Builders of radio-controlled models and small robots buy standard-size servos online, several at a time. They expect them to fit the frames, horns and receivers they already own. We sell under our own brand through web shops and need a hobby servo for these buyers: a small drive that turns its output shaft to the angle set by a pulse and holds it there. Horns are sold separately.

Servos travel in a plain bag inside a padded envelope, so nothing may break, come loose or snag on the way. Most returns come from stripped gears after a stall, and from servos that do not fit. Buyers will stall it for seconds at a time; otherwise it works in bursts. It should sell for about 6 euros, which leaves about 2 euros for the finished unit.

| Need | Target or limit |
|---|---|
| Yearly volume | 200,000 |
| Supply | 4.8 to 6 V; at most 5 W at stall (6 V, 20 °C) |
| Stall torque at 6 V | 0.31 N m: 3.2 kg on a 10 mm horn |
| Steady load | 0.1 N m |
| Unloaded speed at 6 V | 333°/s |
| Travel | at least 100° for pulses of 1 to 2 ms, 160° with wider pulses |
| Mass | at most 42 g |
| Frame | opening 42 x 21 mm; four 4.3 mm holes on 48.5 x 10 mm; shaft 10.4 mm from the pattern's middle, on its long axis |
| Height from the frame's face | at most 18 mm above, 30 mm below |
| Horn | 25-tooth spline, 5.9 mm across; 2.6 mm tapping screw |
| Receiver | three-way plug, 2.54 mm pitch, 0.64 mm pins |
| Surroundings | -10 to 50 °C, dry |
| Drop | 1 m onto concrete, in its bag |

---

## One ratio between torque and speed

The 5 W limit at 6 V asks for at least 6²/5 = 7.2 ohm in the circuit. I take a brushed motor, 17 mm across and 18 mm long, with 7 ohm. Bridge, lead and plug add about 0.4 ohm. It runs 16,000 rpm free and stalls at 2.6 mN m, or 2.46 mN m in this circuit.

With 60 % efficiency assumed for the train:

- Torque needs at least 0.31 / (0.00246 x 0.6) = 210:1.
- Speed allows at most 16,000 x 6 / 333 = 288:1.

I choose 253:1. That gives 0.37 N m and 380°/s, and leaves 12 % of the speed for friction. Since buyers will stall it, teeth, pins and bearings are sized for 0.37 N m. On a 10 mm horn that is also a side force of 37 N on the shaft.

## Fitting the train into 21 mm

| Choice | Alternative | Why the alternative loses |
|---|---|---|
| Motor upright | Lying down | Saves 1 mm of height (17 against 18) and needs a right-angle gear stage |
| Four stages | Three equal stages of 6.3:1 | At 11.4 mm centres the last wheel has a 19.7 mm pitch diameter; the room is 17.6 mm wide |
| Four stages | Three, with the last kept at 2.5:1 | The others need 10:1; at 9 mm centres the pinion's pitch radius is 0.82 mm, on a shaft of 0.75 mm radius |
| Plastic gears | Brass gears | About 2.1 cm³ of gears weigh 3 g in plastic and 18 g in brass, which takes 38 g to about 53 g |
| Plain output bearings | Ball bearings | The shaft turns slowly, and the price leaves no room for them |
| Case in three parts | Two halves | The gear floor would become a loose piece |

The stages are 9:51, 10:51, 8:28 and 12:30. They stand in three columns: the output, a long pin 11.4 mm from it, and a short pin 9.0 mm further on. The motor stands under the short pin. Its pinion drives gear 1, low on the long pin. Gear 2 turns on the short pin, and gear 3 sits high on the long pin and drives the output.

The short pin cannot pass through the motor pinion, so a hood on the gear floor bridges the pinion and carries the pin. Gear 2 is bell-shaped to clear the hood.

Tooth force rises toward the output, where it is 370 N mm / 8.14 mm = 45 N. The modules therefore rise from 0.3 to 0.5 and 0.55 mm, and the pressure angles from 20° to 27.5°. I estimate root stresses of at most 38 MPa in the acetal gears and 50 MPa in gear 3, which is glass-filled. Both are for one pair of teeth bearing, without a notch factor, and are still to be tested. Against stripping, notch, fatigue and the rotor's shock in a sudden stall must be worked out first.

The pins are 1.5 mm hardened rollers. Gear 3 loads the long pin with both its tooth forces, which point the same way: 52 N at its pinion, friction losses included, and 27 N at its wheel. Taken at one point midway along 10.5 mm of free pin, they give 79 x 10.5 / 4 / 0.33 = 630 MPa, which hardened steel carries, as it yields above 1,500 MPa.

## Two mouldings, one set of centres

Each pin is pressed into the middle case and held at its upper end by the top case. Two round sockets there would fight over any difference between the mouldings. Every mesh has a gear on the long pin, so only that pin gets a close round socket, 1.52 mm wide. The short pin's socket is a slot, 0.15 mm longer than wide, that points at the long pin. Its flanks still take the tooth force: 20 N over 1.5 x 0.7 mm is 19 MPa, about half of ABS's yield stress; creep is to be tested.

Two 1.5 mm dowels guide the top case down. They enter their slots 0.9 mm before the long pin reaches its socket.

## Output shaft, sensor and stops

The output gear turns on a hollow journal below and in a nylon bushing above, with 0.08 mm of play in each. The horn's 37 N at the shaft tip puts 37 x 14.4 / 8.15 = 65 N on the bushing. The weakest section is the spline's root, 5.4 mm across with the horn screw's hole inside; torsion there is 370 / 30 = 12 MPa and bending 37 x 3.3 / 15 = 8 MPa, where acetal yields at about 60 MPa.

A potentiometer under the gear reads the output itself, and costs less than a magnetic sensor. Its shaft reaches through the journal into a socket, where crush ribs take out the play. The shaft can slide 0.15 mm along its flats, so that the potentiometer does not become a bearing.

Commanded travel is ±90°. A tab on the gear meets ribs in the top case at ±105°, 5° before the potentiometer's ends.

## Pieces and how they are made

At 200,000 a year moulds pay for the case parts, the plastic gears, the bushing and the grommet. The case parts are drafted and part at their seams. The gears have pin gates in 0.3 mm wells, so that the scars stay below the running faces.

| Piece | Material | Process |
|---|---|---|
| Top case, middle case, bottom cover | ABS | injection moulded, edge gate |
| Output gear, gear 2 | acetal | injection moulded, three pin gates |
| Gear 1 | PA6 | injection moulded, three pin gates |
| Gear 3 | PA6-GF30 | injection moulded, three pin gates |
| Bushing | PA6 | injection moulded, gated on a flat |
| Grommet | TPE | injection moulded, side core for the lead's slot |
| Motor pinion | brass C360 | turned, drilled, hobbed |
| Control board | FR4 | etched and assembled |
| Label | PET film | die cut |
| Motor, potentiometer, pins, screws, lead and plug | – | bought |

## Board and lead

One analog board fills the bottom. It compares each pulse with one timed by the potentiometer, and drives the motor through a MOSFET bridge. Pulses of 0.7 to 2.3 ms cover the whole travel. Motor tabs and potentiometer legs are soldered straight into the board, which saves five wires between them.

Left in a stall at 6 V, the winding would take 0.81² x 7 = 4.6 W and overheat within minutes. Once the drive has stood above half for 3 s, the board must therefore chop it to half at 20 kHz, until less is asked for. This limiter isn't in the circuit yet and has to be added. Half the current leaves a quarter of the heat, 1.15 W. At 4.8 V it would still give 0.30 / 2 = 0.15 N m, which covers the steady load of 0.1 N m and leaves room for the higher resistance of a hot winding. The longest move, 180° at 333°/s, takes 0.54 s, so it would keep full drive.

The lead leaves through a grommet that stands only 0.6 mm proud, so the servo tilts into its frame. For shipping the lead is wound twice round the case, with the plug tucked under.

## Order of assembly and service

1. Press the pinion on the motor, press the middle case down over the motor, and drive two M1.6 screws.
2. Slide gear 1 under the hood's roof and press in both pins.
3. Add gear 2, the output gear and gear 3, and grease them.
4. Fit the top case with its bushing, then the label.
5. Turn the servo over, once. Fit the potentiometer, grommet and board, and solder.
6. Trim neutral at 1.5 ms, fit the cover and drive four 2 x 32 screws.

Those four screws open the servo again for new gears; gear 1 sits under the hood's roof, so the long pin must be pulled first. Motor and potentiometer must be unsoldered.

## Check against the brief

| Target | Verdict |
|---|---|
| Yearly volume | The processes suit it; mould cavities and assembly time are to be worked out |
| Price | Still to be costed against the 2 euros; served by moulded gears, plain bearings, the potentiometer and direct soldering |
| Supply, 5 W | Not shown yet: 6 V x 0.81 A = 4.9 W at the nominal 7.4 ohm leaves 3 %, so the motor must be ordered with at least 7.2 - 0.4 = 6.8 ohm, and the 0.4 ohm measured; 1.6 A for a moment on reversal |
| Stall torque | To be tested; calculated 0.37 N m at 6 V, and half after 3 s once the limiter is in |
| Steady load | To be tested; 0.22 A heats the winding with 0.34 W |
| Speed | To be tested; 380°/s before friction |
| Travel | Met: 112° for 1 to 2 ms, 180° in all |
| Mass | Estimated 38 g against 42 g; samples must be weighed |
| Frame | Met: 41.3 x 20.3 mm, 41.9 mm long over the grommet; the end with the lead goes in first; 4.3 mm holes on 48.5 x 10 mm, shaft at 10.4 mm |
| Height | Met: 16.2 mm above, 27.0 mm below |
| Horn, receiver | Met: 25 teeth, 5.9 mm across, 2.2 mm hole for the screw; three-way 2.54 mm plug for 0.64 mm pins |
| Surroundings | To be tested |
| Drop | To be tested, also for a lead that comes loose or snags |

Trade-offs I accept, and what stays open:

- There is no fuse or brake, so until the board has its limiter, a stall of minutes overheats the motor. Once that halves the drive, the servo gives way to heavier loads. Stalls of less than 3 s in quick succession would escape it, so its timer must run back slowly. Before release, tests at 4.8 and 6 V and up to 50 °C, with long and with repeated stalls, must show that winding and case don't get dangerously hot.
- Free play at the output is an estimated 2°, and the shaft may overshoot by a few degrees before it settles; both are to be tested.
- With all tolerances against it, the third stage's contact ratio falls to about 1.0.
- The roof over the short pin is 0.5 mm thick.
- The grommet holds the lead by friction only, so a hard tug reaches the solder joints once the slack inside is used up. This is open until the lead gets a stop inside the case.
- The seams are not sealed.

design.py (build123d, millimetres) builds the pieces and their assembly, and ends with product, the parts list, where each made piece names the folder of its shop programs. Its other words: bodies: what moves as one, the first standing still; joins: how the copies of a body hold; joints: a tree, each at 0 in the pose drawn; stops: copies that meet at the end of a range; couples: gears, screws, belts and cables; cables: drawn only; order: each copy with the way it comes from, and how far; show: about six seconds of the product at work; part_of: the larger machine; yearly: how many are made in a year; spec: the ratings, loads, sizes and flows of such a product; drives: what moves each axis; tools: tool points with their payload; tolerances: datums, sizes and fits that matter, by piece. Part 1 of 2:

FILE: design.py
"""Standard analog hobby servo with plastic gears: 4.8 to 6 V, sold as 0.31 N m, 333 deg/s, 38 g."""
import functools
import math
from collections import namedtuple

from build123d import *


# ---- Axes: three columns on the centre plane
OUT_X = -10.4
OUTPUT_CENTRES, PIN_CENTRES = 11.4, 9.0
LONG_PIN_X = OUT_X + OUTPUT_CENTRES
SHORT_PIN_X = LONG_PIN_X + PIN_CENTRES              # the motor stands under the short pin
TRAVEL, OVERRUN = 90, 15                            # commanded to each side; on to the hard stop, 5 short of the potentiometer's end

# ---- Case. Its three parts share one origin, on the floor under their middle
CASE_L, CASE_W, CASE_H, CASE_R = 41.3, 20.3, 38.7, 1.2     # at the lower seam, where it is widest
BASE_Z, LOW_SEAM_Z, TOP_SEAM_Z = 0.4, 5.8, 27.0
BOSS_Z = BASE_Z + CASE_H
DRAFT, DEEP_DRAFT, SHUT_OFF = 1.0, 0.55, 3.0
LEAN = (TOP_SEAM_Z - LOW_SEAM_Z) * math.tan(math.radians(DEEP_DRAFT))     # of each wall, from seam to seam
WALL, TOP_WALL = 1.3, 1.1
LIP_T, LIP_H, LIP_PLAY = 0.6, 0.8, 0.05             # stepped joint at the lower seam
LIP_L, LIP_W = 30.0, 9.0                            # the lips run between the corner posts
TONGUE_T, TONGUE_PLAY = 0.7, 0.1                    # tongues keep the walls flush at the upper seam
TONGUES = ((-14.9, 1, 1.4), (-14.9, -1, 1.4), (-4.4, -1, 3.6), (14.3, -1, 2.4))     # clear of the gears: x, side and length
DOWEL_D, DOWEL_L, DOWEL_PLAY = 1.5, 3.3, 0.07       # two dowels set the top case before the gear pins reach it
END_DOWEL_X, SIDE_DOWEL_X, DOWEL_Y = 15.2, -5.1, 8.25
END_SLOT, SIDE_SLOT = 0.2, 0.3                      # their slots: one points at the long pin, one runs along the wall
END_TONGUE_Y, END_TONGUE_L = 4.3, 1.6
EDGE_R, BLEND_R, INNER_R, LEAD_IN = 0.2, 0.14, 0.4, 0.3
SCREW_X, SCREW_Y, POST_R = 18.2, 7.7, 2.1
SCREW_D, SCREW_L, SCREW_HEAD_D, SCREW_HEAD_H = 2.0, 32, 3.8, 1.66
SCREW_CLEAR_D, SCREW_PILOT_D = 2.3, 1.65

# ---- Top case
SHOULDER_Z, SHOULDER_L, SHOULDER_W = 34.85, 40.4, 19.75
STEP_Z, STEP_L, STEP_W, STEP_R = 35.35, 39.3, 18.8, 0.6
DECK_Z, DECK_W, DECK_R, DECK_END_X = 37.3, 18.1, 9.75, 14.05
FRAME_Z, FRAME_X, FRAME_R = 37.6, 1.3, 0.5
LABEL_X, LABEL_L, LABEL_W, LABEL_R, LABEL_T, LABEL_PLAY = 7.8, 10.0, 16.0, 1.0, 0.15, 0.1
BULGE_R, BULGE_Z = 6.2, 37.0
PIN_PAD_R = 2.1
GATE_MARK, GATE_MARK_D, GATE_MARK_DEPTH = (-2.0, 6.9), 2.4, 0.1     # only a dimple here: the mould is gated at a lug's tip
RING_D, RING_Z, BOSS_D, SHAFT_HOLE_D = 13.2, 38.6, 11.0, 6.6
LUG_SPAN, LUG_W, LUG_T, LUG_R, LUG_DRAFT = 54.4, 19.0, 2.4, 1.4, 2.0
HOLE_PITCH_L, HOLE_PITCH_W, HOLE_D, SLOT_W = 48.5, 10.0, 4.3, 2.6     # standard servo mounting pattern
RIB_W, RIB_H, RIB_R, RIB_END_X = 1.9, 1.45, 0.45, 26.3
CEILING_Z = DECK_Z - TOP_WALL
PIN_BOSS_D, SHORT_BOSS_D = 3.6, 2.8                 # the short pin's upper boss keeps clear of gear 3
PIN_SLOT = 0.15                                     # the short pin's socket is a slot, which takes up the scatter of the two cases
STOP_W, STOP_R0, STOP_R1, STOP_Z = 1.6, 4.6, 10.5, 33.0     # the two stop ribs, which run into the walls
BRACE_R, BRACE_L = 6.8, 1.2                         # from this radius outward each is so much thicker
DOWEL_RIB_W = 2.0

# ---- Middle case
FLOOR_Z, FLOOR_T = 23.2, 1.2                        # gear floor
UNDER_Z = FLOOR_Z - FLOOR_T
FLOOR_RIB_W, GUSSET_H, GUSSET_END_H, GUSSET_R = 1.0, 2.9, 0.5, 9.2     # three gussets round the journal
JOURNAL_D, JOURNAL_BORE, JOURNAL_H = 5.2, 3.3, 2.6  # the output gear's lower bearing
HOOD_D, HOOD_OPEN, HOOD_Z, HOOD_ROOF_Z, HOOD_TOP_Z = 7.0, 1.1, 25.4, 26.4, 28.4     # over the motor pinion
PIN_D, LONG_PIN_L, SHORT_PIN_L = 1.5, 14.8, 10      # needle rollers
LONG_PIN_Z, SHORT_PIN_Z, PIN_END_PLAY = UNDER_Z, HOOD_ROOF_Z + 0.2, 0.2     # where they are pressed down to
PIN_TIGHT, PIN_SLIP, PIN_RUN = 0.02, 0.02, 0.05     # pressed into the middle case; play in the top case and in the gears
SHELF_T, SHELF_GAP = 0.9, 0.15                      # the long pin stops on a shelf beside the motor
DOWEL_BOSS_W = 3.4
SCREW_PAD_D, SCREW_PAD_H = 3.0, 1.0                 # closes the hole of the potentiometer's screw
NOTCH_W, NOTCH_H = 5.6, 2.8                         # for the grommet, half on each side of the lower seam
PILLAR_D, PILLAR_XS, PILLAR_Y = 2.2, (-13.0, 2.0), 6.6     # four pillars seat the board
PEG_D, PEG_L, PEG_PLAY = 1.3, 2.1, 0.1              # pegs on two of them find it before the solder pins do

# ---- Bottom cover
BEVEL_Z, BEVEL_IN = 2.3, 0.9
COVER_FLOOR_Z, POST_FOOT_R, POST_FOOT_Z = 1.4, 3.0, 2.7
LEDGE_L, LEDGE_Y = 1.0, 7.6                         # ledges hold the board up against the pillars
RIDGE_W, RIDGE_H = 0.4, 0.25                        # a crush ridge on each

# ---- Gear train, 253 : 1
# Each stage: module, pressure angle, teeth of pinion and wheel, centres, the pinion's shift, backlash, tip diameters of pinion and wheel.
# The moulded teeth are long, so that the contact ratio (1.28 to 1.43) stays over 1.0 with all play and tolerances taken up,
# and the short pin leaning to the far end of its slot.
# At stall, with one pair of teeth bearing, the roots see 38 MPa at most in acetal and 50 in gear 3, which is glass-filled
# and gives tooth thickness to both of its mates.
Stage = namedtuple("Stage", "module angle pinion wheel centres shift backlash pinion_d wheel_d")
STAGE_1 = Stage(0.3, 20, 9, 51, PIN_CENTRES, 0.4, 0.09, 3.54, 15.66)     # 10 : 62 at module 0.25 is finer than the finest hob
STAGE_2 = Stage(0.3, 25, 10, 51, PIN_CENTRES, 0.3, 0.06, 3.76, 15.46)
STAGE_3 = Stage(0.5, 25, 8, 28, PIN_CENTRES, 0.43, 0.05, 5.32, 14.8)
STAGE_4 = Stage(0.55, 27.5, 12, 30, OUTPUT_CENTRES, 0.0, 0.04, 7.76, 17.1)
TIP_CLEARANCE = 0.25                                # in modules
END_PLAY, FLOOR_GAP, GEAR_GAP = 0.2, 0.4, 0.5       # of each column; under gear 1; between wheels that pass each other
GEAR_1_FACE, GEAR_2_FACE, OUTPUT_FACE, GEAR_3_FACE = 1.0, 1.9, 4.3, 3.1     # the wheels, from the floor up
GEAR_1_Z = FLOOR_Z + FLOOR_GAP
GEAR_2_Z = GEAR_1_Z + GEAR_1_FACE + GEAR_GAP
GEAR_3_Z = OUTPUT_Z = GEAR_2_Z + GEAR_2_FACE + GEAR_GAP
GEAR_1_H, GEAR_3_H = GEAR_3_Z - GEAR_1_Z, OUTPUT_FACE + GEAR_GAP + GEAR_3_FACE
GEAR_2_H = GEAR_3_Z + GEAR_3_H - GEAR_2_Z
PILOT_H, PILOT_PLAY = 0.3, 0.2                      # gear 1 drops over the long pin's boss, which centres it for the pin
BORE_LEAD_IN = 0.2                                  # where a pinion's roots or a short socket leave no room for more
DRUM_D, DRUM_BORE, DRUM_H = 9.4, 7.6, 4.6           # gear 2's bell
GEAR_3_DISH_D, GEAR_3_DISH = 9.4, 1.2               # the long pin's upper boss reaches into it
PINION_Z, PINION_H, PINION_TIGHT, PINION_LEAD_IN = FLOOR_Z + 0.2, 1.7, 0.02, 0.1
GATES, WELL_D, WELL_DEPTH = 3, 1.6, 0.3             # wells keep the scars of the pin gates under the running faces
GEAR_1_GATE_R, GEAR_2_GATE_R, GEAR_3_GATE_R, OUTPUT_GATE_R = 3.4, 5.1, 3.0, 4.3

# ---- Output gear and its bushing
JOURNAL_Z = OUTPUT_Z + JOURNAL_H
OUTPUT_DISH_D, OUTPUT_DISH = 11.8, 2.4
BUSH_Z = CEILING_Z - 0.2                            # the bushing stands proud of the ceiling
HUB_D, HUB_Z = 7.4, BUSH_Z - END_PLAY
SHAFT_D, SPLINE_Z, TIP_Z = 6.1, 39.9, 43.2
SPLINE_TEETH, SPLINE_D, SPLINE_ROOT_D = 25, 5.9, 5.4     # standard 25-tooth servo spline
HORN_HOLE_D, HORN_HOLE_DEPTH = 2.2, 9.0             # for the horn's 2.6 tapping screw
TAB_W, TAB_R, TAB_Z = 2.4, 7.4, 35.7                # stop tab
CRUSH_R, CRUSH_PITCH, CRUSH = 0.3, 1.5, 0.04        # ribs that grip the potentiometer's flats without play
SOCKET_FLOAT = 0.15                                 # the flats slide this far along their socket and bend across it, so the potentiometer is no bearing
BEARING_PLAY = 0.08
BUSH_D, BUSH_H, BUSH_TIGHT, BUSH_CHAMFER = 9.0, 1.9, 0.1, 0.2
BUSH_BORE = SHAFT_D + BEARING_PLAY + BUSH_TIGHT / 2     # pressing it in closes it by half of the interference
BUSH_FLAT_X = BUSH_D / 2 - 0.6                      # a flat keeps the scar of its gate clear of the seat

# ---- Motor of the RF-020 class; its boss, holes and tabs are assumed
MOTOR_D, MOTOR_L, MOTOR_Z = 17.0, 18.0, UNDER_Z     # MOTOR_Z is its front face
MOTOR_BOSS_D, MOTOR_BOSS_H, MOTOR_SHAFT_D = 4.8, 1.2, 1.5
MOTOR_SCREW_D, MOTOR_SCREW_L, MOTOR_SCREW_Y, MOTOR_CLEAR_D = 1.6, 3, 5.5, 1.8
MOTOR_TIGHT = 0.04                                  # its front boss is pressed into the gear floor, which holds it while it is screwed
KEY_D, KEY_L, KEY_PLAY, KEY_R, KEY_ANGLE = 1.7, 1.0, 0.1, 6.0, 45     # a peg in the can's odd hole lets it in one way round only
MOTOR_END_T, MOTOR_BORE_D, ARMATURE_D, ARMATURE_L = 2.2, 12.4, 11.8, 9.0
TERMINAL_Y, TERMINAL_W, TERMINAL_T = 6.0, 1.2, 0.4

# ---- Potentiometer
POT_W, POT_H, POT_PILOT_D, POT_PILOT_H = 10.0, 5.0, 4.4, 0.6
POT_SHAFT_D, POT_FLATS, POT_TIP_Z = 3.0, 1.8, JOURNAL_Z + 2.5
POT_EAR_X, POT_EAR_T, POT_EAR_W = -6.9, 1.0, 3.6
POT_SCREW_D, POT_SCREW_L, POT_PILOT_HOLE_D = 1.7, 6, 1.35
POT_LEG_X, POT_LEG_PITCH, POT_LEG_D = 5.8, 2.54, 0.8
POT_EAR_Z = UNDER_Z - POT_H                         # the face that the screw bears on
CARRIER_T, CARRIER_END_Z = 1.4, 7.0                 # a moulded strip keeps the legs in line
POT_PLAY = 0.2                                      # in its pocket: it centres on the output gear before it is screwed

# ---- Board
BOARD_L, BOARD_W, BOARD_T, BOARD_Z = 37.6, 17.0, 0.8, 3.0
BOARD_NOTCH_X, BOARD_NOTCH_Y, BOARD_NOTCH_R, BOARD_MOTOR_HOLE_D = 15.7, 5.2, 1.5, 5.4
TERMINAL_HOLE_D, LEG_HOLE_D, WIRE_HOLE_D = 1.6, 1.1, 0.8
WIRE_PAD_X, WIRE_PAD_PITCH = -9.4, 2.2
PIN_END_Z = BOARD_Z - 0.8                           # where terminals and legs end

# ---- Lead, grommet and plug
CORE_D, CORE_PITCH, BEND_R = 1.3, 1.35, 3.9
GROMMET_W, GROMMET_H = 7.4, 3.6                     # its flanges; low and thin, so that the servo tilts into a 42 x 21 opening
GROMMET_IN_T, GROMMET_OUT_T = 0.9, 0.6
GROMMET_SLOT = 1.1                                  # squeezes the cores by 15 % to take a pull
GROMMET_X, GROMMET_Z = -CASE_L / 2, LOW_SEAM_Z
PLUG_L, PLUG_W, PLUG_T, PLUG_PITCH = 14.0, 8.0, 2.7, 2.54      # JR servo plug, for 0.64 square pins
PLUG_GRIP_L, PLUG_STEP, PLUG_KEY, PLUG_NOSE_T = 5.0, 0.12, 0.6, 1.0
CONTACT_W, CONTACT_L, CRIMP_L = 1.7, 11.5, 4.0
PLUG_X, PLUG_Y, PLUG_TILT, PLUG_YAW = 0.9, -11.6, 25, 3
PLUG_Z = PLUG_L * math.sin(math.radians(PLUG_TILT)) + PLUG_W / 2 * math.cos(math.radians(PLUG_TILT))

UP = (Align.CENTER, Align.CENTER, Align.MIN)
DOWN = (Align.CENTER, Align.CENTER, Align.MAX)
SCREWS = [(sx * SCREW_X, sy * SCREW_Y) for sx in (-1, 1) for sy in (-1, 1)]
PILLARS = [(x, side * PILLAR_Y) for x in PILLAR_XS for side in (-1, 1)]
PEGS = [PILLARS[0], PILLARS[-1]]


def level(z):
    return Plane.XY.offset(z)


def polar(r, angle):
    return r * math.cos(angle), r * math.sin(angle)


def case_plan(z, inset=0.0):
    """The case's outline at the lower seam, drawn in by inset."""
    with BuildSketch(level(z)) as plan:
        RectangleRounded(CASE_L - 2 * inset, CASE_W - 2 * inset, max(CASE_R - inset, 0.5))
    return plan.sketch


def corner_plan(z, r):
    """Four corner fields, each with the radius r about a case screw."""
    with BuildSketch(level(z)) as plan:
        with GridLocations(2 * (SCREW_X + r), 2 * (SCREW_Y + r), 2, 2):
            RectangleRounded(4 * r, 4 * r, r)
    return plan.sketch


def room_plan(z, inset, post_r=POST_R):
    """The room inside the walls, less the four corner posts."""
    with BuildSketch(level(z)) as plan:
        Rectangle(CASE_L - 2 * inset, CASE_W - 2 * inset)
        with GridLocations(2 * (SCREW_X + post_r), 2 * (SCREW_Y + post_r), 2, 2):
            RectangleRounded(4 * post_r, 4 * post_r, post_r, mode=Mode.SUBTRACT)
    return plan.sketch


def lip_plan(inset, t, longer=0.0):
    """Strips t thick along three walls at the lower seam; their outer faces lie inset from the case's outline."""
    with BuildSketch(level(LOW_SEAM_Z)) as plan:
        with GridLocations(0, CASE_W - 2 * inset - t, 1, 2):
            Rectangle(LIP_L + longer, t)
        with Locations((CASE_L / 2 - inset - t / 2, 0)):
            Rectangle(t, LIP_W + longer)
    return plan.sketch


def tongue_plan(z, inset, t, longer=0.0):
    """Strips t thick along all four walls at the upper seam."""
    with BuildSketch(level(z)) as plan:
        for x, side, length in TONGUES:
            with Locations((x, side * (CASE_W / 2 - inset - t / 2))):
                Rectangle(length + longer, t)
        with GridLocations(CASE_L - 2 * inset - t, 2 * END_TONGUE_Y, 2, 2):
            Rectangle(t, END_TONGUE_L + longer)
    return plan.sketch


def dowel_plan(z, w, longer=0.0):
    """Pads w wide round both dowels. They run into the wall, and the one at the end into the corner post as well."""
    with BuildSketch(level(z)) as plan:
        for x0, x1 in ((SIDE_DOWEL_X - longer / 2, SIDE_DOWEL_X + longer / 2), (END_DOWEL_X, SCREW_X)):
            with Locations(((x0 + x1) / 2, DOWEL_Y - w / 2)):
                RectangleRounded(x1 - x0 + w, 3 * w, w / 2 - 0.05, align=(Align.CENTER, Align.MIN))
    return plan.sketch


def disc(z, d, *places):
    with BuildSketch(level(z)) as plan:
        with Locations(*(places or [(0, 0)])):
            Circle(d / 2)
    return plan.sketch


def panel(z, x, length, width, r):
    with BuildSketch(level(z)) as plan:
        with Locations((x, 0)):
            RectangleRounded(length, width, r)
    return plan.sketch


def involute(angle):
    return math.tan(angle) - angle


def teeth(z, stage, count, shift, tip_d, mate_d, turn):
    """An involute spur gear's outline, with a tooth on +x before it is turned by turn pitches."""
    module, alpha, pitch = stage.module, math.radians(stage.angle), 2 * math.pi / count
    base = module * count / 2 * math.cos(alpha)
    tip, root = tip_d / 2, stage.centres - mate_d / 2 - TIP_CLEARANCE * module
    half = lambda r: (math.pi / 2 + 2 * shift * math.tan(alpha)) / count + involute(alpha) - involute(math.acos(min(base / r, 1)))
    foot = root + 0.2 * module                      # the rounded root runs into the flank here
    start = max(base, foot)
    radii = [start + (tip - start) * (k / 4) ** 1.5 for k in range(5)]
    flank = [(r, half(r)) for r in radii]
    if base > foot:
        flank = [(foot, half(base)), *flank[1:]]
    with BuildSketch(level(z)) as plan:
        with BuildLine():
            for k in range(count):
                mid = (k + turn) * pitch
                rise, fall = [polar(r, mid - a) for r, a in flank], [polar(r, mid + a) for r, a in flank]
                Spline(rise)
                ThreePointArc(rise[-1], polar(tip, mid), fall[-1])
                Spline(fall[::-1])
                ThreePointArc(fall[0], polar(root, mid + pitch / 2), polar(foot, mid + pitch - flank[0][1]))
        make_face()
    return plan.sketch


def wheel(z, stage):
    """Its shift is what leaves the stage's backlash at the stage's centres."""
    alpha, both = math.radians(stage.angle), stage.pinion + stage.wheel
    working = math.acos(stage.module * both / 2 * math.cos(alpha) / stage.centres)
    shifts = both * (involute(working) - involute(alpha) - stage.backlash / (2 * stage.centres)) / (2 * math.tan(alpha))
    return teeth(z, stage, stage.wheel, shifts - stage.shift, stage.wheel_d, stage.pinion_d, 0)


def pinion(z, stage, turn):
    return teeth(z, stage, stage.pinion, stage.shift, stage.pinion_d, stage.wheel_d, turn)


def gate_places(r):
    return [polar(r, math.pi + 2 * math.pi * k / GATES) for k in range(GATES)]


def gate_wells(z, way, r):
    """The wells of a ring of pin gates, sunk from the face at z up (way 1) or down (-1)."""
    return drafted(disc(z, WELL_D, *gate_places(r)), way * WELL_DEPTH, 30)


def lead_in(x, y, z, d, way, size=LEAD_IN):
    """The chamfer at the mouth of a hole of diameter d, which runs from z up (way 1) or down (-1)."""
    with BuildPart() as cone:
        with Locations(Location((x, y, z), (0 if way > 0 else 180, 0, 0))):
            Cone(d / 2 + size, d / 2 - 0.05, size + 0.05, align=UP)
    return cone.part


def drafted(plan, height, angle=DRAFT):
    """A level plan drawn up (or down) by height, with sides that lean in by angle."""
    solids = []
    for face in plan.faces():
        with BuildPart() as prism:
            extrude(face, height, dir=(0, 0, 1))
            draft(prism.faces().filter_by(Plane.XY, reverse=True), Plane(face.center(), z_dir=(0, 0, height)), angle)
        solids.append(prism.part)
    return solids


def peg(x, y, z, d, length):
    """A peg that hangs from z, with a lead-in at its tip."""
    with BuildPart() as pin:
        with Locations((x, y, z)):
            Cylinder(d / 2, length, align=DOWN)
        chamfer(pin.faces().sort_by(Axis.Z)[0].edges(), LEAD_IN)
    return pin.part


def crowned(plan, height, angle=DRAFT, r=EDGE_R):
    """A drafted pad, or pocket, whose far edge is rounded."""
    with BuildPart() as pad:
        add(drafted(plan, height, angle))
        fillet(pad.faces().sort_by(Axis.Z)[-1 if height > 0 else 0].edges(), r)
    return pad.part


def rim(builder, z, d):
    """The round edges of diameter d at the height z."""
    return [e for e in builder.edges().filter_by(GeomType.CIRCLE) if abs(e.arc_center.Z - z) < 0.01 and abs(2 * e.radius - d) < 0.05]


def foot_edges(builder, z):
    """The edges round what stands on the level face at the height z."""
    return builder.faces().filter_by(Plane.XY).filter_by_position(Axis.Z, z - 0.01, z + 0.01)[0].inner_wires()[0].edges()


def deck_plan(z, inset=0.0):
    with BuildSketch(level(z)) as plan:
        with Locations((OUT_X, 0)):
            Circle(DECK_R - inset)
            RectangleRounded(DECK_END_X - OUT_X - inset, DECK_W - 2 * inset, FRAME_R, align=(Align.MIN, Align.CENTER))
        fillet(plan.vertices().filter_by_position(Axis.X, OUT_X + 1, 0), 1.0)
    return plan.sketch


def deck():
    """Deck, bulge over gear 2 and label frame, with a blend at their foot wherever it lies on the flat of the step."""
    foot = SHOULDER_Z - 0.5
    with BuildPart() as pads:
        add(crowned(deck_plan(foot), DECK_Z - foot))
        add(crowned(disc(foot, 2 * BULGE_R, (SHORT_PIN_X, 0)), BULGE_Z - foot))
        add(crowned(panel(foot, (FRAME_X + DECK_END_X) / 2, DECK_END_X - FRAME_X, DECK_W, FRAME_R), FRAME_Z - foot))
    with BuildPart() as blend:
        add(pads.part)
        extrude(panel(STEP_Z, 0, LUG_SPAN, 2 * CASE_W, STEP_R), -EDGE_R)
        fillet(foot_edges(blend, STEP_Z), BLEND_R)
        add(drafted(panel(STEP_Z - EDGE_R, 0, STEP_L - 2 * EDGE_R, STEP_W - 2 * EDGE_R, STEP_R - EDGE_R), 2 * EDGE_R, SHUT_OFF), mode=Mode.INTERSECT)
    return [pads.part, blend.part]


def lug_plate():
    """Both mounting lugs, as one plate that the top case's room is cut from."""
    with BuildPart() as lugs:
        with BuildSketch(level(TOP_SEAM_Z)):
            RectangleRounded(LUG_SPAN, LUG_W, LUG_R)
            with GridLocations(HOLE_PITCH_L, HOLE_PITCH_W, 2, 2):
                Circle(HOLE_D / 2, mode=Mode.SUBTRACT)
            with GridLocations(LUG_SPAN, HOLE_PITCH_W, 2, 2):
                Rectangle(LUG_SPAN - HOLE_PITCH_L, SLOT_W, mode=Mode.SUBTRACT)
        extrude(amount=LUG_T)
        draft(lugs.faces().filter_by(Plane.XY, reverse=True), level(TOP_SEAM_Z), LUG_DRAFT)
        fillet(lugs.faces().sort_by(Axis.Z)[-1].edges(), EDGE_R)
    return lugs.part


def lug_rib():
    """The gusset on the lug at +x: a round-backed ridge that sinks into the lug."""
    root_x = SHOULDER_L / 2 - 0.2
    with BuildPart() as rib:
        with BuildSketch(Plane.YZ.offset(root_x)) as section:
            with Locations((0, TOP_SEAM_Z + LUG_T - 0.1)):
                Trapezoid(RIB_W, RIB_H + 0.1, 72, align=(Align.CENTER, Align.MIN))
            fillet(section.vertices().group_by(Axis.Y)[-1], RIB_R)
        slope = Vector(RIB_END_X - root_x, 0, -RIB_H)
        extrude(amount=slope.length + 0.2, dir=slope.normalized())
    return rib.part


def pinion_hood():
    """The hood over the motor pinion: open toward gear 1, with the short pin's boss on its roof."""
    with BuildPart() as hood:
        with BuildSketch(level(FLOOR_Z), mode=Mode.PRIVATE) as walls:
            with Locations((SHORT_PIN_X, 0)):
                Circle(HOOD_D / 2)
            with Locations((SHORT_PIN_X - HOOD_OPEN, 0)):
                Rectangle(HOOD_D, 2 * HOOD_D, align=(Align.MAX, Align.CENTER), mode=Mode.SUBTRACT)
        add(drafted(walls.sketch, HOOD_ROOF_Z - FLOOR_Z))
        add(drafted(disc(HOOD_Z, PIN_BOSS_D, (SHORT_PIN_X, 0)), HOOD_TOP_Z - HOOD_Z))
    return hood.part


def hood_room():
    """The seat of the motor's boss, and the room for the pinion above it."""
    r = (MOTOR_BOSS_D - MOTOR_TIGHT) / 2
    with BuildPart() as room:
        with Locations((SHORT_PIN_X, 0, MOTOR_Z)):
            Cylinder(r, FLOOR_Z - MOTOR_Z, align=UP)
        add(drafted(disc(FLOOR_Z, 2 * r, (SHORT_PIN_X, 0)), HOOD_Z - FLOOR_Z, SHUT_OFF + 0.5))
    return room.part


def grommet_neck(x, length):
    """The grommet's neck, along +x from x and about z = 0."""
    with BuildPart() as neck:
        with BuildSketch(Plane.YZ.offset(x)):
            Trapezoid(NOTCH_W, NOTCH_H / 2, 90 - SHUT_OFF, align=(Align.CENTER, Align.MIN))
            mirror(about=Plane.XZ)
        extrude(amount=length)
    return neck.part


def grommet_notch():
    return Pos(GROMMET_X, 0, GROMMET_Z) * grommet_neck(-1, WALL + 2)


def gear_room():
    """The room in the top case, less the stop ribs and the ribs that carry the dowels."""
    shoulder_under = STEP_Z - TOP_WALL
    deck_under = shoulder_under - 2 * INNER_R
    with BuildPart() as room:
        add(crowned(room_plan(TOP_SEAM_Z, LEAN + TOP_WALL), shoulder_under - TOP_SEAM_Z, DEEP_DRAFT, INNER_R))
        add(crowned(deck_plan(deck_under, TOP_WALL), CEILING_Z - deck_under, r=INNER_R))
        add(crowned(disc(shoulder_under, 2 * (BULGE_R - TOP_WALL), (SHORT_PIN_X, 0)), BULGE_Z - STEP_Z, r=INNER_R))
        with BuildSketch(level(CEILING_Z), mode=Mode.PRIVATE) as stops:
            for side in (1, -1):
                with Locations(Location((OUT_X, 0), 180 + side * (TRAVEL + OVERRUN))):
                    with Locations(((STOP_R0 + STOP_R1) / 2, side * (TAB_W + STOP_W) / 2)):
                        Rectangle(STOP_R1 - STOP_R0, STOP_W)
                    with Locations(((BRACE_R + STOP_R1) / 2, side * (TAB_W + STOP_W + BRACE_L) / 2)):
                        Rectangle(STOP_R1 - BRACE_R, STOP_W + BRACE_L)
        add(drafted(stops.sketch, STOP_Z - CEILING_Z, DEEP_DRAFT), mode=Mode.SUBTRACT)
        add(drafted(dowel_plan(CEILING_Z, DOWEL_RIB_W), TOP_SEAM_Z - CEILING_Z, DEEP_DRAFT), mode=Mode.SUBTRACT)
    return room.part


@functools.cache
def make_top_case():
    seam_l, seam_w = CASE_L - 2 * LEAN, CASE_W - 2 * LEAN
    with BuildPart() as top:
        # Walls, shoulder and its step
        with BuildSketch(level(TOP_SEAM_Z)):
            Rectangle(seam_l, seam_w)
        with BuildSketch(level(SHOULDER_Z)):
            Rectangle(SHOULDER_L, SHOULDER_W)
        loft(ruled=True)
        fillet([e for e in top.edges() if e.bounding_box().size.Z > 1], CASE_R - LEAN)
        fillet(top.faces().sort_by(Axis.Z)[-1].edges(), EDGE_R)
        add(crowned(panel(SHOULDER_Z, 0, STEP_L, STEP_W, STEP_R), STEP_Z - SHOULDER_Z))
        fillet(foot_edges(top, SHOULDER_Z), BLEND_R)
        # Deck, the pad over the long pin, and the label's recess
        add(deck())
        add(crowned(disc(CEILING_Z, 2 * PIN_PAD_R, (LONG_PIN_X, 0)), FRAME_Z - CEILING_Z))
        add(drafted(panel(DECK_Z, LABEL_X, LABEL_L + 2 * LABEL_PLAY, LABEL_W + 2 * LABEL_PLAY, 0.3), 1, -SHUT_OFF), mode=Mode.SUBTRACT)
        add(drafted(disc(DECK_Z, GATE_MARK_D, GATE_MARK), -GATE_MARK_DEPTH, 45), mode=Mode.SUBTRACT)
        # Stepped shaft boss
        add(crowned(disc(DECK_Z, RING_D, (OUT_X, 0)), RING_Z - DECK_Z))
        add(crowned(disc(RING_Z, BOSS_D, (OUT_X, 0)), BOSS_Z - RING_Z))
        fillet([*rim(top, DECK_Z, RING_D), *rim(top, RING_Z, BOSS_D)], EDGE_R)
        # Lugs with their gussets, blended into the end walls
        add(lug_plate())
        add([lug_rib(), mirror(lug_rib(), Plane.YZ, mode=Mode.PRIVATE)])
        lug_z = TOP_SEAM_Z + LUG_T
        fillet([e for e in top.edges().filter_by_position(Axis.Z, lug_z - 0.01, lug_z + RIB_H)
                if SHOULDER_L / 2 - 0.1 < abs(e.center().X) < seam_l / 2
                or abs(e.center().Z - lug_z) < 0.01 and abs(e.center().Y) < RIB_W and abs(e.center().X) < RIB_END_X + 0.3], EDGE_R)
        add(gear_room(), mode=Mode.SUBTRACT)
        add([peg(x, DOWEL_Y, TOP_SEAM_Z, DOWEL_D, DOWEL_L) for x in (END_DOWEL_X, SIDE_DOWEL_X)])
        # Seat of the bushing, and the shaft's hole
        with Locations((OUT_X, 0, BUSH_Z)):
            Cylinder(BUSH_D / 2, BUSH_H, align=UP, mode=Mode.SUBTRACT)
            Cylinder(SHAFT_HOLE_D / 2, BOSS_Z, align=UP, mode=Mode.SUBTRACT)
        add(lead_in(OUT_X, 0, CEILING_Z, BUSH_D, 1), mode=Mode.SUBTRACT)
        # The long pin's socket, the one close round fit between the two cases
        mouth = GEAR_3_Z + GEAR_3_H - GEAR_3_DISH + END_PLAY
        add(drafted(disc(CEILING_Z, PIN_BOSS_D, (LONG_PIN_X, 0)), mouth - CEILING_Z))
        extrude(disc(mouth, PIN_D + PIN_SLIP, (LONG_PIN_X, 0)), LONG_PIN_Z + LONG_PIN_L + PIN_END_PLAY - mouth, mode=Mode.SUBTRACT)
        add(lead_in(LONG_PIN_X, 0, mouth, PIN_D + PIN_SLIP, 1), mode=Mode.SUBTRACT)
        # The short pin's slot points at it; its flanks take the tooth force, and its roof shuts the pin in
        mouth = GEAR_2_Z + GEAR_2_H + END_PLAY
        add(drafted(disc(CEILING_Z, SHORT_BOSS_D, (SHORT_PIN_X, 0)), mouth - CEILING_Z))
        with BuildSketch(level(mouth)):
            with Locations((SHORT_PIN_X, 0)):
                SlotCenterToCenter(PIN_SLOT, PIN_D + PIN_SLIP)
        extrude(amount=SHORT_PIN_Z + SHORT_PIN_L + PIN_END_PLAY - mouth, mode=Mode.SUBTRACT)
        chamfer(top.edges(Select.LAST).group_by(Axis.Z)[0], BORE_LEAD_IN)
        # Screw pilots
        add(drafted(disc(TOP_SEAM_Z, SCREW_PILOT_D, *SCREWS), STEP_Z - TOP_WALL - TOP_SEAM_Z, DEEP_DRAFT), mode=Mode.SUBTRACT)
        for x, y in SCREWS:
            add(lead_in(x, y, TOP_SEAM_Z, SCREW_PILOT_D, 1), mode=Mode.SUBTRACT)
    return top.part


@functools.cache
def make_middle_case():
    inside, height = LEAN + TOP_WALL, TOP_SEAM_Z - LOW_SEAM_Z
    with BuildPart() as middle:
        add(drafted(case_plan(LOW_SEAM_Z), height, DEEP_DRAFT))
        # The room for motor and potentiometer, the gear well, and the rebate for the bottom cover's lips
        add(crowned(room_plan(LOW_SEAM_Z, WALL), UNDER_Z - LOW_SEAM_Z, DEEP_DRAFT, INNER_R), mode=Mode.SUBTRACT)
        with BuildPart(mode=Mode.SUBTRACT):
            add(crowned(room_plan(TOP_SEAM_Z, inside), FLOOR_Z - TOP_SEAM_Z, r=INNER_R))
            add(drafted(dowel_plan(TOP_SEAM_Z, DOWEL_BOSS_W, SIDE_SLOT), FLOOR_Z - TOP_SEAM_Z, -DEEP_DRAFT), mode=Mode.SUBTRACT)
        add(drafted(lip_plan(WALL - LIP_T - LIP_PLAY, 2 * LIP_T, 0.4), LIP_H + 0.1), mode=Mode.SUBTRACT)
        # Tongues inside the top case's walls
        add(drafted(tongue_plan(TOP_SEAM_Z, inside - 0.3, TONGUE_T + 0.3 + TONGUE_PLAY, END_TONGUE_L), FLOOR_Z - TOP_SEAM_Z, -DRAFT))
        add(drafted(tongue_plan(TOP_SEAM_Z, inside + TONGUE_PLAY, TONGUE_T), LIP_H, SHUT_OFF))
        # Gear floor: journal of the output gear with its gussets, seat of gear 1, hood
        for way in ((0, 1, 0), (-1, 0, 0), (0, -1, 0)):
            with BuildSketch(Plane((OUT_X, 0, FLOOR_Z), x_dir=way, z_dir=Vector(way).cross(Vector(0, 0, 1)))):
                Polygon((JOURNAL_BORE / 2, 0), (GUSSET_R, 0), (GUSSET_R, GUSSET_END_H), (JOURNAL_BORE / 2, GUSSET_H), align=None)
            extrude(amount=FLOOR_RIB_W / 2, both=True)
        add(drafted(disc(FLOOR_Z, SCREW_PAD_D, (OUT_X + POT_EAR_X, 0)), SCREW_PAD_H))
        add(drafted(disc(OUTPUT_Z, JOURNAL_D, (OUT_X, 0)), FLOOR_Z - OUTPUT_Z, -DEEP_DRAFT))
        extrude(disc(OUTPUT_Z, JOURNAL_D, (OUT_X, 0)), JOURNAL_Z - OUTPUT_Z)
        chamfer(middle.faces().sort_by(Axis.Z)[-1].edges(), LEAD_IN)
        add(crowned(disc(FLOOR_Z, PIN_BOSS_D, (LONG_PIN_X, 0)), FLOOR_GAP + PILOT_H))
        add(pinion_hood())
        # Under the floor: the potentiometer's pocket and screw boss
        with BuildSketch(level(UNDER_Z), mode=Mode.PRIVATE) as pocket:
            with Locations((OUT_X, 0)):
                with GridLocations(0, POT_W + POT_PLAY + FLOOR_RIB_W, 1, 2):
                    Rectangle(POT_W - 2, FLOOR_RIB_W)
        add(drafted(pocket.sketch, -2, SHUT_OFF))
        ear_x = OUT_X + POT_EAR_X
        with BuildSketch(level(UNDER_Z), mode=Mode.PRIVATE) as boss:
            with Locations((ear_x, 0)):
                Circle(POT_EAR_W / 2)
                Rectangle(CASE_L / 2 + ear_x - WALL / 2, POT_EAR_W, align=(Align.MAX, Align.CENTER))
        add(drafted(boss.sketch, POT_EAR_T - POT_H))
        # The long pin's shelf, the motor's key and the board's pillars
        with BuildSketch(level(UNDER_Z), mode=Mode.PRIVATE) as shelf:
            with Locations((LONG_PIN_X, 0)):
                Circle(PIN_BOSS_D / 2)
            with Locations((SHORT_PIN_X, 0)):
                Circle(MOTOR_D / 2 + SHELF_GAP, mode=Mode.SUBTRACT)
        add(drafted(shelf.sketch, -SHELF_T, SHUT_OFF))
        key_x, key_y = polar(KEY_R, math.radians(KEY_ANGLE))
        add(peg(SHORT_PIN_X + key_x, key_y, UNDER_Z, KEY_D, KEY_L))
        seat_z = BOARD_Z + BOARD_T
        add(drafted(disc(seat_z, PILLAR_D, *PILLARS), UNDER_Z - seat_z, -DEEP_DRAFT))
        with BuildSketch(level(LOW_SEAM_Z + 2 * LIP_H), mode=Mode.PRIVATE) as webs:
            with Locations(*[(x, math.copysign((PILLAR_Y + CASE_W / 2 - WALL / 2) / 2, y)) for x, y in PILLARS]):
                Rectangle(LIP_T, CASE_W / 2 - WALL / 2 - PILLAR_Y)
        add(drafted(webs.sketch, UNDER_Z - LOW_SEAM_Z - 2 * LIP_H, -DEEP_DRAFT))
        add([peg(x, y, seat_z, PEG_D, PEG_L) for x, y in PEGS])
        # Holes
        with BuildSketch(level(TOP_SEAM_Z)):
            with Locations((END_DOWEL_X, DOWEL_Y)):
                SlotCenterToCenter(END_SLOT, DOWEL_D + DOWEL_PLAY, math.degrees(math.atan2(DOWEL_Y, END_DOWEL_X - LONG_PIN_X)))
            with Locations((SIDE_DOWEL_X, DOWEL_Y)):
                SlotCenterToCenter(SIDE_SLOT, DOWEL_D + DOWEL_PLAY)
        extrude(amount=-DOWEL_L - END_PLAY, mode=Mode.SUBTRACT)
        chamfer(middle.edges(Select.LAST).group_by(Axis.Z)[-1], LEAD_IN)
        extrude(disc(POT_EAR_Z, POT_PILOT_HOLE_D, (ear_x, 0)), POT_SCREW_L + 0.5, mode=Mode.SUBTRACT)
        add(hood_room(), mode=Mode.SUBTRACT)
        add(lead_in(SHORT_PIN_X, 0, MOTOR_Z, MOTOR_BOSS_D - MOTOR_TIGHT, 1), mode=Mode.SUBTRACT)
        extrude(disc(MOTOR_Z, MOTOR_CLEAR_D, (SHORT_PIN_X, MOTOR_SCREW_Y), (SHORT_PIN_X, -MOTOR_SCREW_Y)), FLOOR_Z - MOTOR_Z, mode=Mode.SUBTRACT)
        extrude(disc(UNDER_Z, POT_PILOT_D + POT_PLAY, (OUT_X, 0)), POT_PILOT_H + 0.1, mode=Mode.SUBTRACT)
        add(lead_in(OUT_X, 0, UNDER_Z, POT_PILOT_D + POT_PLAY, 1), mode=Mode.SUBTRACT)
        add(drafted(disc(JOURNAL_Z, JOURNAL_BORE, (OUT_X, 0)), UNDER_Z - JOURNAL_Z, -DEEP_DRAFT), mode=Mode.SUBTRACT)
        for x, mouth, foot in ((LONG_PIN_X, GEAR_1_Z + PILOT_H, LONG_PIN_Z), (SHORT_PIN_X, HOOD_TOP_Z, SHORT_PIN_Z)):
            extrude(disc(foot, PIN_D - PIN_TIGHT, (x, 0)), mouth - foot, mode=Mode.SUBTRACT)
            add(lead_in(x, 0, mouth, PIN_D - PIN_TIGHT, -1), mode=Mode.SUBTRACT)
        for way in (1, -1):                         # two core pins meet in each post
            add(drafted(disc((LOW_SEAM_Z + TOP_SEAM_Z) / 2, SCREW_CLEAR_D, *SCREWS), way * height / 2, -DEEP_DRAFT), mode=Mode.SUBTRACT)
        add(grommet_notch(), mode=Mode.SUBTRACT)
    return middle.part


@functools.cache
def make_bottom_cover():
    lean = (LOW_SEAM_Z - BEVEL_Z) * math.tan(math.radians(DRAFT))
    with BuildPart() as cover:
        add(drafted(case_plan(LOW_SEAM_Z), BEVEL_Z - LOW_SEAM_Z))
        add(drafted(case_plan(BEVEL_Z, lean), BASE_Z - BEVEL_Z, math.degrees(math.atan2(BEVEL_IN, BEVEL_Z - BASE_Z))))
        # Open corner recesses for the screw heads
        add(drafted(corner_plan(SCREW_HEAD_H, SCREW_HEAD_D / 2 + 0.1), -SCREW_HEAD_H, -SHUT_OFF), mode=Mode.SUBTRACT)
        # The tray, with feet round the posts and ledges under the board
        add(drafted(room_plan(LOW_SEAM_Z, WALL), POST_FOOT_Z - LOW_SEAM_Z), mode=Mode.SUBTRACT)
        add(crowned(room_plan(POST_FOOT_Z, WALL + 0.2, POST_FOOT_R), COVER_FLOOR_Z - POST_FOOT_Z, r=INNER_R), mode=Mode.SUBTRACT)
        for length, z, top in ((LEDGE_L, COVER_FLOOR_Z, BOARD_Z - RIDGE_H), (RIDGE_W, BOARD_Z - RIDGE_H, BOARD_Z + CRUSH)):
            with BuildSketch(level(z), mode=Mode.PRIVATE) as ledges:
                with Locations(*[(x, 0) for x in PILLAR_XS]), GridLocations(0, LEDGE_Y + CASE_W / 2 - WALL / 2, 1, 2):
                    Rectangle(length, CASE_W / 2 - WALL / 2 - LEDGE_Y - (LEDGE_L - length) / 2)
            add(drafted(ledges.sketch, top - z, SHUT_OFF))
        add(drafted(disc(SCREW_HEAD_H, SCREW_CLEAR_D, *SCREWS), LOW_SEAM_Z - SCREW_HEAD_H, -DEEP_DRAFT), mode=Mode.SUBTRACT)
        add(drafted(lip_plan(WALL - LIP_T, LIP_T), LIP_H, SHUT_OFF))
        add(grommet_notch(), mode=Mode.SUBTRACT)
    return cover.part


@functools.cache
def make_gear_1():
    with BuildPart() as gear:
        extrude(wheel(0, STAGE_1), GEAR_1_FACE)
        extrude(pinion(GEAR_1_FACE, STAGE_2, 0), GEAR_1_H - GEAR_1_FACE)
        Cylinder((PIN_D + PIN_RUN) / 2, GEAR_1_H, align=UP, mode=Mode.SUBTRACT)
        add(lead_in(0, 0, GEAR_1_H, PIN_D + PIN_RUN, -1, BORE_LEAD_IN), mode=Mode.SUBTRACT)
        add(drafted(disc(PILOT_H, PIN_BOSS_D + PILOT_PLAY), -PILOT_H, -45), mode=Mode.SUBTRACT)
        add(gate_wells(0, 1, GEAR_1_GATE_R), mode=Mode.SUBTRACT)
    return gear.part


@functools.cache
def make_gear_2():
    bell = HOOD_TOP_Z - GEAR_2_Z                    # its roof rests on the hood's boss
    with BuildPart() as gear:
        extrude(wheel(0, STAGE_2), GEAR_2_FACE)
        add(crowned(disc(GEAR_2_FACE, DRUM_D), DRUM_H - GEAR_2_FACE, r=2 * INNER_R))
        fillet(rim(gear, GEAR_2_FACE, DRUM_D), INNER_R)
        extrude(pinion(DRUM_H, STAGE_3, 0.5), GEAR_2_H - DRUM_H)
        add(crowned(disc(0, DRUM_BORE), bell, r=INNER_R), mode=Mode.SUBTRACT)
        Cylinder((PIN_D + PIN_RUN) / 2, GEAR_2_H, align=UP, mode=Mode.SUBTRACT)
        add(lead_in(0, 0, bell, PIN_D + PIN_RUN, 1), mode=Mode.SUBTRACT)
        add(gate_wells(0, 1, GEAR_2_GATE_R), mode=Mode.SUBTRACT)
    return gear.part


@functools.cache
def make_gear_3():
    under = GEAR_3_H - GEAR_3_FACE
    with BuildPart() as gear:
        extrude(pinion(0, STAGE_4, 0.5), under)
        extrude(wheel(under, STAGE_3), GEAR_3_FACE)
        add(crowned(disc(GEAR_3_H, GEAR_3_DISH_D), -GEAR_3_DISH, 10, INNER_R), mode=Mode.SUBTRACT)
        Cylinder((PIN_D + PIN_RUN) / 2, GEAR_3_H, align=UP, mode=Mode.SUBTRACT)
        add(lead_in(0, 0, 0, PIN_D + PIN_RUN, 1), mode=Mode.SUBTRACT)
        add(gate_wells(GEAR_3_H - GEAR_3_DISH, -1, GEAR_3_GATE_R), mode=Mode.SUBTRACT)
    return gear.part


def spline_plan(z):
    """Round-topped serrations: crests and troughs are arcs that meet half way up."""
    quarter, middle = math.pi / 2 / SPLINE_TEETH, (SPLINE_D + SPLINE_ROOT_D) / 4
    with BuildSketch(level(z)) as plan:
        with BuildLine():
            for k in range(2 * SPLINE_TEETH):
                apex = (SPLINE_ROOT_D if k % 2 else SPLINE_D) / 2
                ThreePointArc(polar(middle, (2 * k - 1) * quarter), polar(apex, 2 * k * quarter), polar(middle, (2 * k + 1) * quarter))
        make_face()
    return plan.sketch


def flats_plan(z, play=0.0):
    """The potentiometer shaft's two flats."""
    with BuildSketch(level(z)) as plan:
        Circle((POT_SHAFT_D + 2 * play) / 2)
        Rectangle(2 * POT_SHAFT_D, POT_FLATS + play, mode=Mode.INTERSECT)
    return plan.sketch

@functools.cache
def make_output_gear():
    web, tip = OUTPUT_FACE - OUTPUT_DISH, TIP_Z - OUTPUT_Z
    with BuildPart() as gear:
        extrude(wheel(0, STAGE_4), OUTPUT_FACE)
        add(drafted(disc(OUTPUT_FACE, OUTPUT_DISH_D), -OUTPUT_DISH, SHUT_OFF), mode=Mode.SUBTRACT)
        add(drafted(disc(HUB_Z - OUTPUT_Z, HUB_D), web + OUTPUT_Z - HUB_Z, -DEEP_DRAFT))
        fillet(gear.edges().filter_by_position(Axis.Z, web - 0.01, web + 0.01).filter_by(GeomType.CIRCLE), INNER_R)
        with BuildSketch(level(web), mode=Mode.PRIVATE) as tab:     # the stop tab
            Rectangle(TAB_R, TAB_W, align=(Align.MAX, Align.CENTER))
        add(drafted(tab.sketch, TAB_Z - OUTPUT_Z - web, DEEP_DRAFT))
        extrude(disc(HUB_Z - OUTPUT_Z, SHAFT_D), SPLINE_Z - HUB_Z)
        chamfer(gear.faces().sort_by(Axis.Z)[-1].edges(), (SHAFT_D - SPLINE_D) / 2 - 0.02)
        extrude(spline_plan(SPLINE_Z - OUTPUT_Z), TIP_Z - SPLINE_Z)
        with BuildSketch(Plane.XZ):                 # the lead-in for the horn
            Polygon((SPLINE_D / 2 - 0.2, tip), (SPLINE_D / 2 + 0.1, tip - 0.3), (SPLINE_D / 2 + 0.1, tip), align=None)
        revolve(axis=Axis.Z, mode=Mode.SUBTRACT)
        add(drafted(disc(tip, HORN_HOLE_D), -HORN_HOLE_DEPTH, DEEP_DRAFT), mode=Mode.SUBTRACT)
        add(lead_in(0, 0, tip, HORN_HOLE_D, -1), mode=Mode.SUBTRACT)
        # Lower bearing bore, and the socket that turns the potentiometer
        Cylinder((JOURNAL_D + BEARING_PLAY) / 2, JOURNAL_H, align=UP, mode=Mode.SUBTRACT)
        add(lead_in(0, 0, 0, JOURNAL_D + BEARING_PLAY, 1), mode=Mode.SUBTRACT)
        with BuildSketch(level(JOURNAL_H)):
            add(flats_plan(0, SOCKET_FLOAT))
            with GridLocations(CRUSH_PITCH, POT_FLATS + 2 * (CRUSH_R - CRUSH), 2, 2):
                Circle(CRUSH_R, mode=Mode.SUBTRACT)
        extrude(amount=POT_TIP_Z - JOURNAL_Z + 0.4, mode=Mode.SUBTRACT)
        add(drafted(flats_plan(JOURNAL_H, SOCKET_FLOAT + LEAD_IN), LEAD_IN + 0.1, 45), mode=Mode.SUBTRACT)
        add(gate_wells(0, 1, OUTPUT_GATE_R), mode=Mode.SUBTRACT)
    return gear.part


@functools.cache
def make_bushing():
    with BuildPart() as bushing:
        Cylinder((BUSH_D + BUSH_TIGHT) / 2, BUSH_H, align=UP)
        Cylinder(BUSH_BORE / 2, BUSH_H, align=UP, mode=Mode.SUBTRACT)
        chamfer(bushing.edges().filter_by(GeomType.CIRCLE), BUSH_CHAMFER)
        split(bisect_by=Plane.YZ.offset(BUSH_FLAT_X), keep=Keep.BOTTOM)
    return bushing.part


@functools.cache
def make_motor_pinion():
    bore = MOTOR_SHAFT_D - PINION_TIGHT
    with BuildPart() as gear:
        extrude(pinion(0, STAGE_1, 0), PINION_H)
        Cylinder(bore / 2, PINION_H, align=UP, mode=Mode.SUBTRACT)
        add(lead_in(0, 0, 0, bore, 1, PINION_LEAD_IN), mode=Mode.SUBTRACT)
    return gear.part


@functools.cache
def make_grommet():
    """Its origin lies on the lead's axis, in the case's outer face."""
    neck = WALL + 0.05
    with BuildPart() as grommet:
        add(grommet_neck(0, neck))
        for x, t in ((0, -GROMMET_OUT_T), (neck, GROMMET_IN_T)):
            with BuildSketch(Plane.YZ.offset(x)):
                RectangleRounded(GROMMET_W, GROMMET_H, GROMMET_IN_T)
            extrude(amount=t)
        fillet(grommet.faces().sort_by(Axis.X)[0].edges(), INNER_R)
        with BuildSketch(Plane.YZ):
            SlotCenterToCenter(2 * CORE_PITCH, GROMMET_SLOT)
        extrude(amount=NOTCH_W, both=True, mode=Mode.SUBTRACT)
    return grommet.part


def make_label():
    with BuildPart() as label:
        with BuildSketch():
            RectangleRounded(LABEL_L, LABEL_W, LABEL_R)
        extrude(amount=LABEL_T)
    return label.part


# Where the board's through holes lie
TERMINAL_HOLES = [(SHORT_PIN_X, s * TERMINAL_Y) for s in (1, -1)]
LEG_HOLES = [(OUT_X + POT_LEG_X, k * POT_LEG_PITCH) for k in (1, 0, -1)]
WIRE_HOLES = [(WIRE_PAD_X, k * WIRE_PAD_PITCH) for k in (1, 0, -1)]     # brown, red, orange


def board_plan():
    with BuildSketch() as plan:
        Rectangle(BOARD_L, BOARD_W)
        with GridLocations(2 * BOARD_NOTCH_X + BOARD_W, 2 * BOARD_NOTCH_Y + BOARD_W, 2, 2):
            RectangleRounded(BOARD_W, BOARD_W, BOARD_NOTCH_R, mode=Mode.SUBTRACT)
        with Locations((SHORT_PIN_X, 0)):
            Circle(BOARD_MOTOR_HOLE_D / 2, mode=Mode.SUBTRACT)
        with Locations(*PEGS):
            Circle((PEG_D + PEG_PLAY) / 2, mode=Mode.SUBTRACT)
    return plan.sketch


def make_control_board():
    with BuildPart() as board:
        extrude(board_plan(), BOARD_T)
        for d, places in ((TERMINAL_HOLE_D, TERMINAL_HOLES), (LEG_HOLE_D, LEG_HOLES), (WIRE_HOLE_D, WIRE_HOLES)):
            extrude(disc(0, d, *places), BOARD_T, mode=Mode.SUBTRACT)
    return board.part


def make_motor_can():
    """Can, magnet and end cap; the origin is the middle of the front face."""
    with BuildPart() as can:
        Cylinder(MOTOR_D / 2, MOTOR_L, align=DOWN)
        fillet(can.faces().sort_by(Axis.Z)[-1].edges(), 0.8)
        Cylinder(MOTOR_BOSS_D / 2, MOTOR_BOSS_H, align=UP)
        chamfer(can.faces().sort_by(Axis.Z)[-1].edges(), LEAD_IN)
        with Locations((0, 0, -MOTOR_L)):
            Cylinder(MOTOR_BOSS_D / 2, MOTOR_BOSS_H, align=DOWN)
            with GridLocations(0, 2 * TERMINAL_Y, 1, 2):        # solder tabs; plus is on the side of the odd hole
                Box(TERMINAL_W, TERMINAL_T, MOTOR_Z - MOTOR_L - PIN_END_Z, align=DOWN)
        chamfer(can.edges().filter_by(Axis.Y).group_by(Axis.Z)[0], LEAD_IN)
        extrude(disc(0, KEY_D + KEY_PLAY, polar(KEY_R, math.radians(KEY_ANGLE))), -KEY_L - 0.5, mode=Mode.SUBTRACT)
        extrude(disc(-MOTOR_END_T, MOTOR_BORE_D), 2 * MOTOR_END_T - MOTOR_L, mode=Mode.SUBTRACT)
        extrude(disc(MOTOR_BOSS_H, MOTOR_SHAFT_D + 0.03), -MOTOR_L - MOTOR_BOSS_H, mode=Mode.SUBTRACT)
        extrude(disc(0, MOTOR_SCREW_D, (0, MOTOR_SCREW_Y), (0, -MOTOR_SCREW_Y)), -MOTOR_END_T - 0.6, mode=Mode.SUBTRACT)
        with PolarLocations(MOTOR_D / 2 - 1.4, 2):  # crimps that hold the magnet
            Box(1.2, 2.0, 0.5, align=DOWN, mode=Mode.SUBTRACT)
    return can.part


def make_motor_rotor():
    """Shaft, three-pole armature and commutator."""
    stack_z = -MOTOR_END_T - 1.2
    with BuildPart() as rotor:
        extrude(disc(-MOTOR_L, MOTOR_SHAFT_D), MOTOR_L + PINION_Z + PINION_H - MOTOR_Z)
        chamfer(rotor.faces().sort_by(Axis.Z)[-1].edges(), 0.15)
        with BuildSketch(level(stack_z)):
            Circle(ARMATURE_D / 2)
            with PolarLocations(ARMATURE_D / 2, 3):
                Rectangle(ARMATURE_D / 2, 1.4, mode=Mode.SUBTRACT)
        extrude(amount=-ARMATURE_L)
        extrude(disc(-MOTOR_END_T - 0.1, 3.0), 2 * MOTOR_END_T + 0.2 - MOTOR_L)
    return rotor.part


def make_potentiometer():
    """Body with pilot, screw ear and three long legs; the origin is the middle of the front face."""
    with BuildPart() as pot:
        with BuildSketch():
            RectangleRounded(POT_W, POT_W, 0.8)
        extrude(amount=-POT_H)
        Cylinder(POT_PILOT_D / 2, POT_PILOT_H, align=UP)
        with BuildSketch(level(-POT_H)):
            with Locations((POT_EAR_X / 2, 0)):
                SlotCenterToCenter(-POT_EAR_X, POT_EAR_W - 0.4)
            with Locations((POT_EAR_X, 0)):
                Circle(POT_SCREW_D / 2 + 0.1, mode=Mode.SUBTRACT)
        extrude(amount=POT_EAR_T)
        with Locations(*[(x - OUT_X, y, -2) for x, y in LEG_HOLES]):
            Cylinder(POT_LEG_D / 2, UNDER_Z - 2 - PIN_END_Z, align=DOWN)
            with Locations((POT_LEG_D / 2 + 0.1, 0)):
                Box(2, 1.4, 0.5, align=(Align.MAX, Align.CENTER, Align.CENTER))
        chamfer(pot.edges().filter_by(GeomType.CIRCLE).group_by(Axis.Z)[0], LEAD_IN)
        with Locations((POT_LEG_X - 0.2, 0, -POT_H + 1)):
            Box(CARRIER_T, 2 * POT_LEG_PITCH + CARRIER_T, UNDER_Z - POT_H + 1 - CARRIER_END_Z, align=DOWN)
        extrude(disc(POT_PILOT_H, POT_SHAFT_D + 0.04), -POT_H, mode=Mode.SUBTRACT)
        extrude(disc(-1.5, POT_W - 2), -1.5, mode=Mode.SUBTRACT)
    return pot.part


def make_potentiometer_shaft():
    with BuildPart() as shaft:
        extrude(disc(POT_PILOT_H - POT_H + 0.1, POT_SHAFT_D), POT_H - 0.1)
        extrude(flats_plan(POT_PILOT_H), POT_TIP_Z - UNDER_Z - POT_PILOT_H)
        chamfer(shaft.faces().sort_by(Axis.Z)[-1].edges(), LEAD_IN)
        extrude(disc(-1.55, POT_W - 2.4), -1.4)     # the wiper's carrier
    return shaft.part


def make_plug_housing():
    """Along +x from the end where the lead enters; +z is the keyed face."""
    with BuildPart() as plug:
        Box(PLUG_GRIP_L, PLUG_W, PLUG_T, align=(Align.MIN, Align.CENTER, Align.CENTER))
        with BuildSketch(Plane.YZ.offset(PLUG_GRIP_L)) as nose:
            Rectangle(PLUG_W, PLUG_T - 2 * PLUG_STEP)
            chamfer(nose.vertices().group_by(Axis.Y)[-1].sort_by(Axis.X)[-1], PLUG_KEY)
        extrude(amount=PLUG_L - PLUG_GRIP_L)
        with BuildSketch(level(PLUG_T / 2)):        # gate mark
            with Locations((PLUG_GRIP_L / 2 + 0.5, 0)):
                Ellipse(1.0, 0.55)
        extrude(amount=-0.1, mode=Mode.SUBTRACT)
        with GridLocations(0, PLUG_PITCH, 1, 3):
            Box(PLUG_L - PLUG_NOSE_T, CONTACT_W + 0.04, CONTACT_W + 0.04, align=(Align.MIN, Align.CENTER, Align.CENTER), mode=Mode.SUBTRACT)
            Box(PLUG_L, 1.0, 1.0, align=(Align.MIN, Align.CENTER, Align.CENTER), mode=Mode.SUBTRACT)
            with Locations((PLUG_L - 4.5, 0, 0)):   # latch windows
                Box(2.5, 1.3, PLUG_T, align=DOWN, mode=Mode.SUBTRACT)
    return plug.part


def make_plug_contact():
    """A crimp socket, along +x from the end of its barrel."""
    with BuildPart() as contact:
        with BuildSketch(Plane.YZ):
            Circle(CONTACT_W / 2 - 0.02)
            Circle(CORE_D / 2 + 0.02, mode=Mode.SUBTRACT)
        extrude(amount=CRIMP_L)
        with BuildSketch(Plane.YZ.offset(CRIMP_L)):
            Rectangle(CONTACT_W, CONTACT_W)
            Rectangle(0.7, 0.7, mode=Mode.SUBTRACT)
        extrude(amount=CONTACT_L - CRIMP_L)
    return contact.part


def pan_screw(d, length, head_d, head_h, point):
    """A cross-recessed pan head screw; the shank points to -z."""
    with BuildPart() as screw:
        with BuildSketch(Plane.XZ):
            with BuildLine():
                Polyline((0.33 * head_d, head_h), (0, head_h), (0, -length), (0.1 * d if point > 0.5 else d / 2 - point, -length),
                         (d / 2, point - length), (d / 2, 0), (head_d / 2, 0), (head_d / 2, 0.5 * head_h))
                TangentArc((head_d / 2, 0.5 * head_h), (0.33 * head_d, head_h), tangent=(0, 1))
            make_face()
        revolve(axis=Axis.Z)
        with BuildSketch(level(head_h), mode=Mode.PRIVATE) as recess:
            Rectangle(0.55 * head_d, 0.14 * head_d)
            Rectangle(0.14 * head_d, 0.55 * head_d)
        add(drafted(recess.sketch, -0.6 * head_h, 8), mode=Mode.SUBTRACT)
    return screw.part


def make_case_screw():
    return pan_screw(SCREW_D, SCREW_L, SCREW_HEAD_D, SCREW_HEAD_H, 1.6)


def make_motor_screw():
    return pan_screw(MOTOR_SCREW_D, MOTOR_SCREW_L, 3.2, 1.3, 0.19)


def make_potentiometer_screw():
    return pan_screw(POT_SCREW_D, POT_SCREW_L, 3.2, 1.41, 1.36)


def needle(length):
    with BuildPart() as pin:
        Cylinder(PIN_D / 2, length, align=UP)
        chamfer(pin.edges().filter_by(GeomType.CIRCLE), 0.1)
    return pin.part


def make_long_pin():
    return needle(LONG_PIN_L)


def make_short_pin():
    return needle(SHORT_PIN_L)


# ---- The lead: from the board through the grommet, twice round the case, and under both turns to the plug
PLUG_PLACE = Pos(PLUG_X, PLUG_Y, PLUG_Z) * Rot(0, 0, -PLUG_YAW) * Rot(0, PLUG_TILT, 0) * Rot(90, 0, 0)
CONTACT_X = PLUG_L - PLUG_NOSE_T - CONTACT_L
LOOP_X, LOOP_Z = -17.0, 11.7                        # inside, the lead rises in a loop and comes down into the board
WRAP_X, WRAP_Y, BOW_R = 22.0, 11.5, 20
WRAPS = [                                           # corners of the red core's run, with their radii
    (-20.1, -11.4, 10.1, BEND_R),
    (-1.5, -13.9, 12.6, BOW_R), (7.5, -14.0, 13.5, BOW_R), (WRAP_X, -11.1, 14.8, BEND_R),
    (WRAP_X, WRAP_Y, 15.2, BEND_R), (-WRAP_X, WRAP_Y, 15.4, BEND_R), (-WRAP_X, -11.2, 13.5, BEND_R),
    (-9.0, -13.2, 15.3, BOW_R), (5.0, -13.5, 17.5, BOW_R), (WRAP_X, -11.1, 18.9, BEND_R),
    (WRAP_X, WRAP_Y, 19.7, BEND_R), (-WRAP_X, WRAP_Y, 21.5, BEND_R), (-22.5, -11.7, 21.0, BEND_R)]
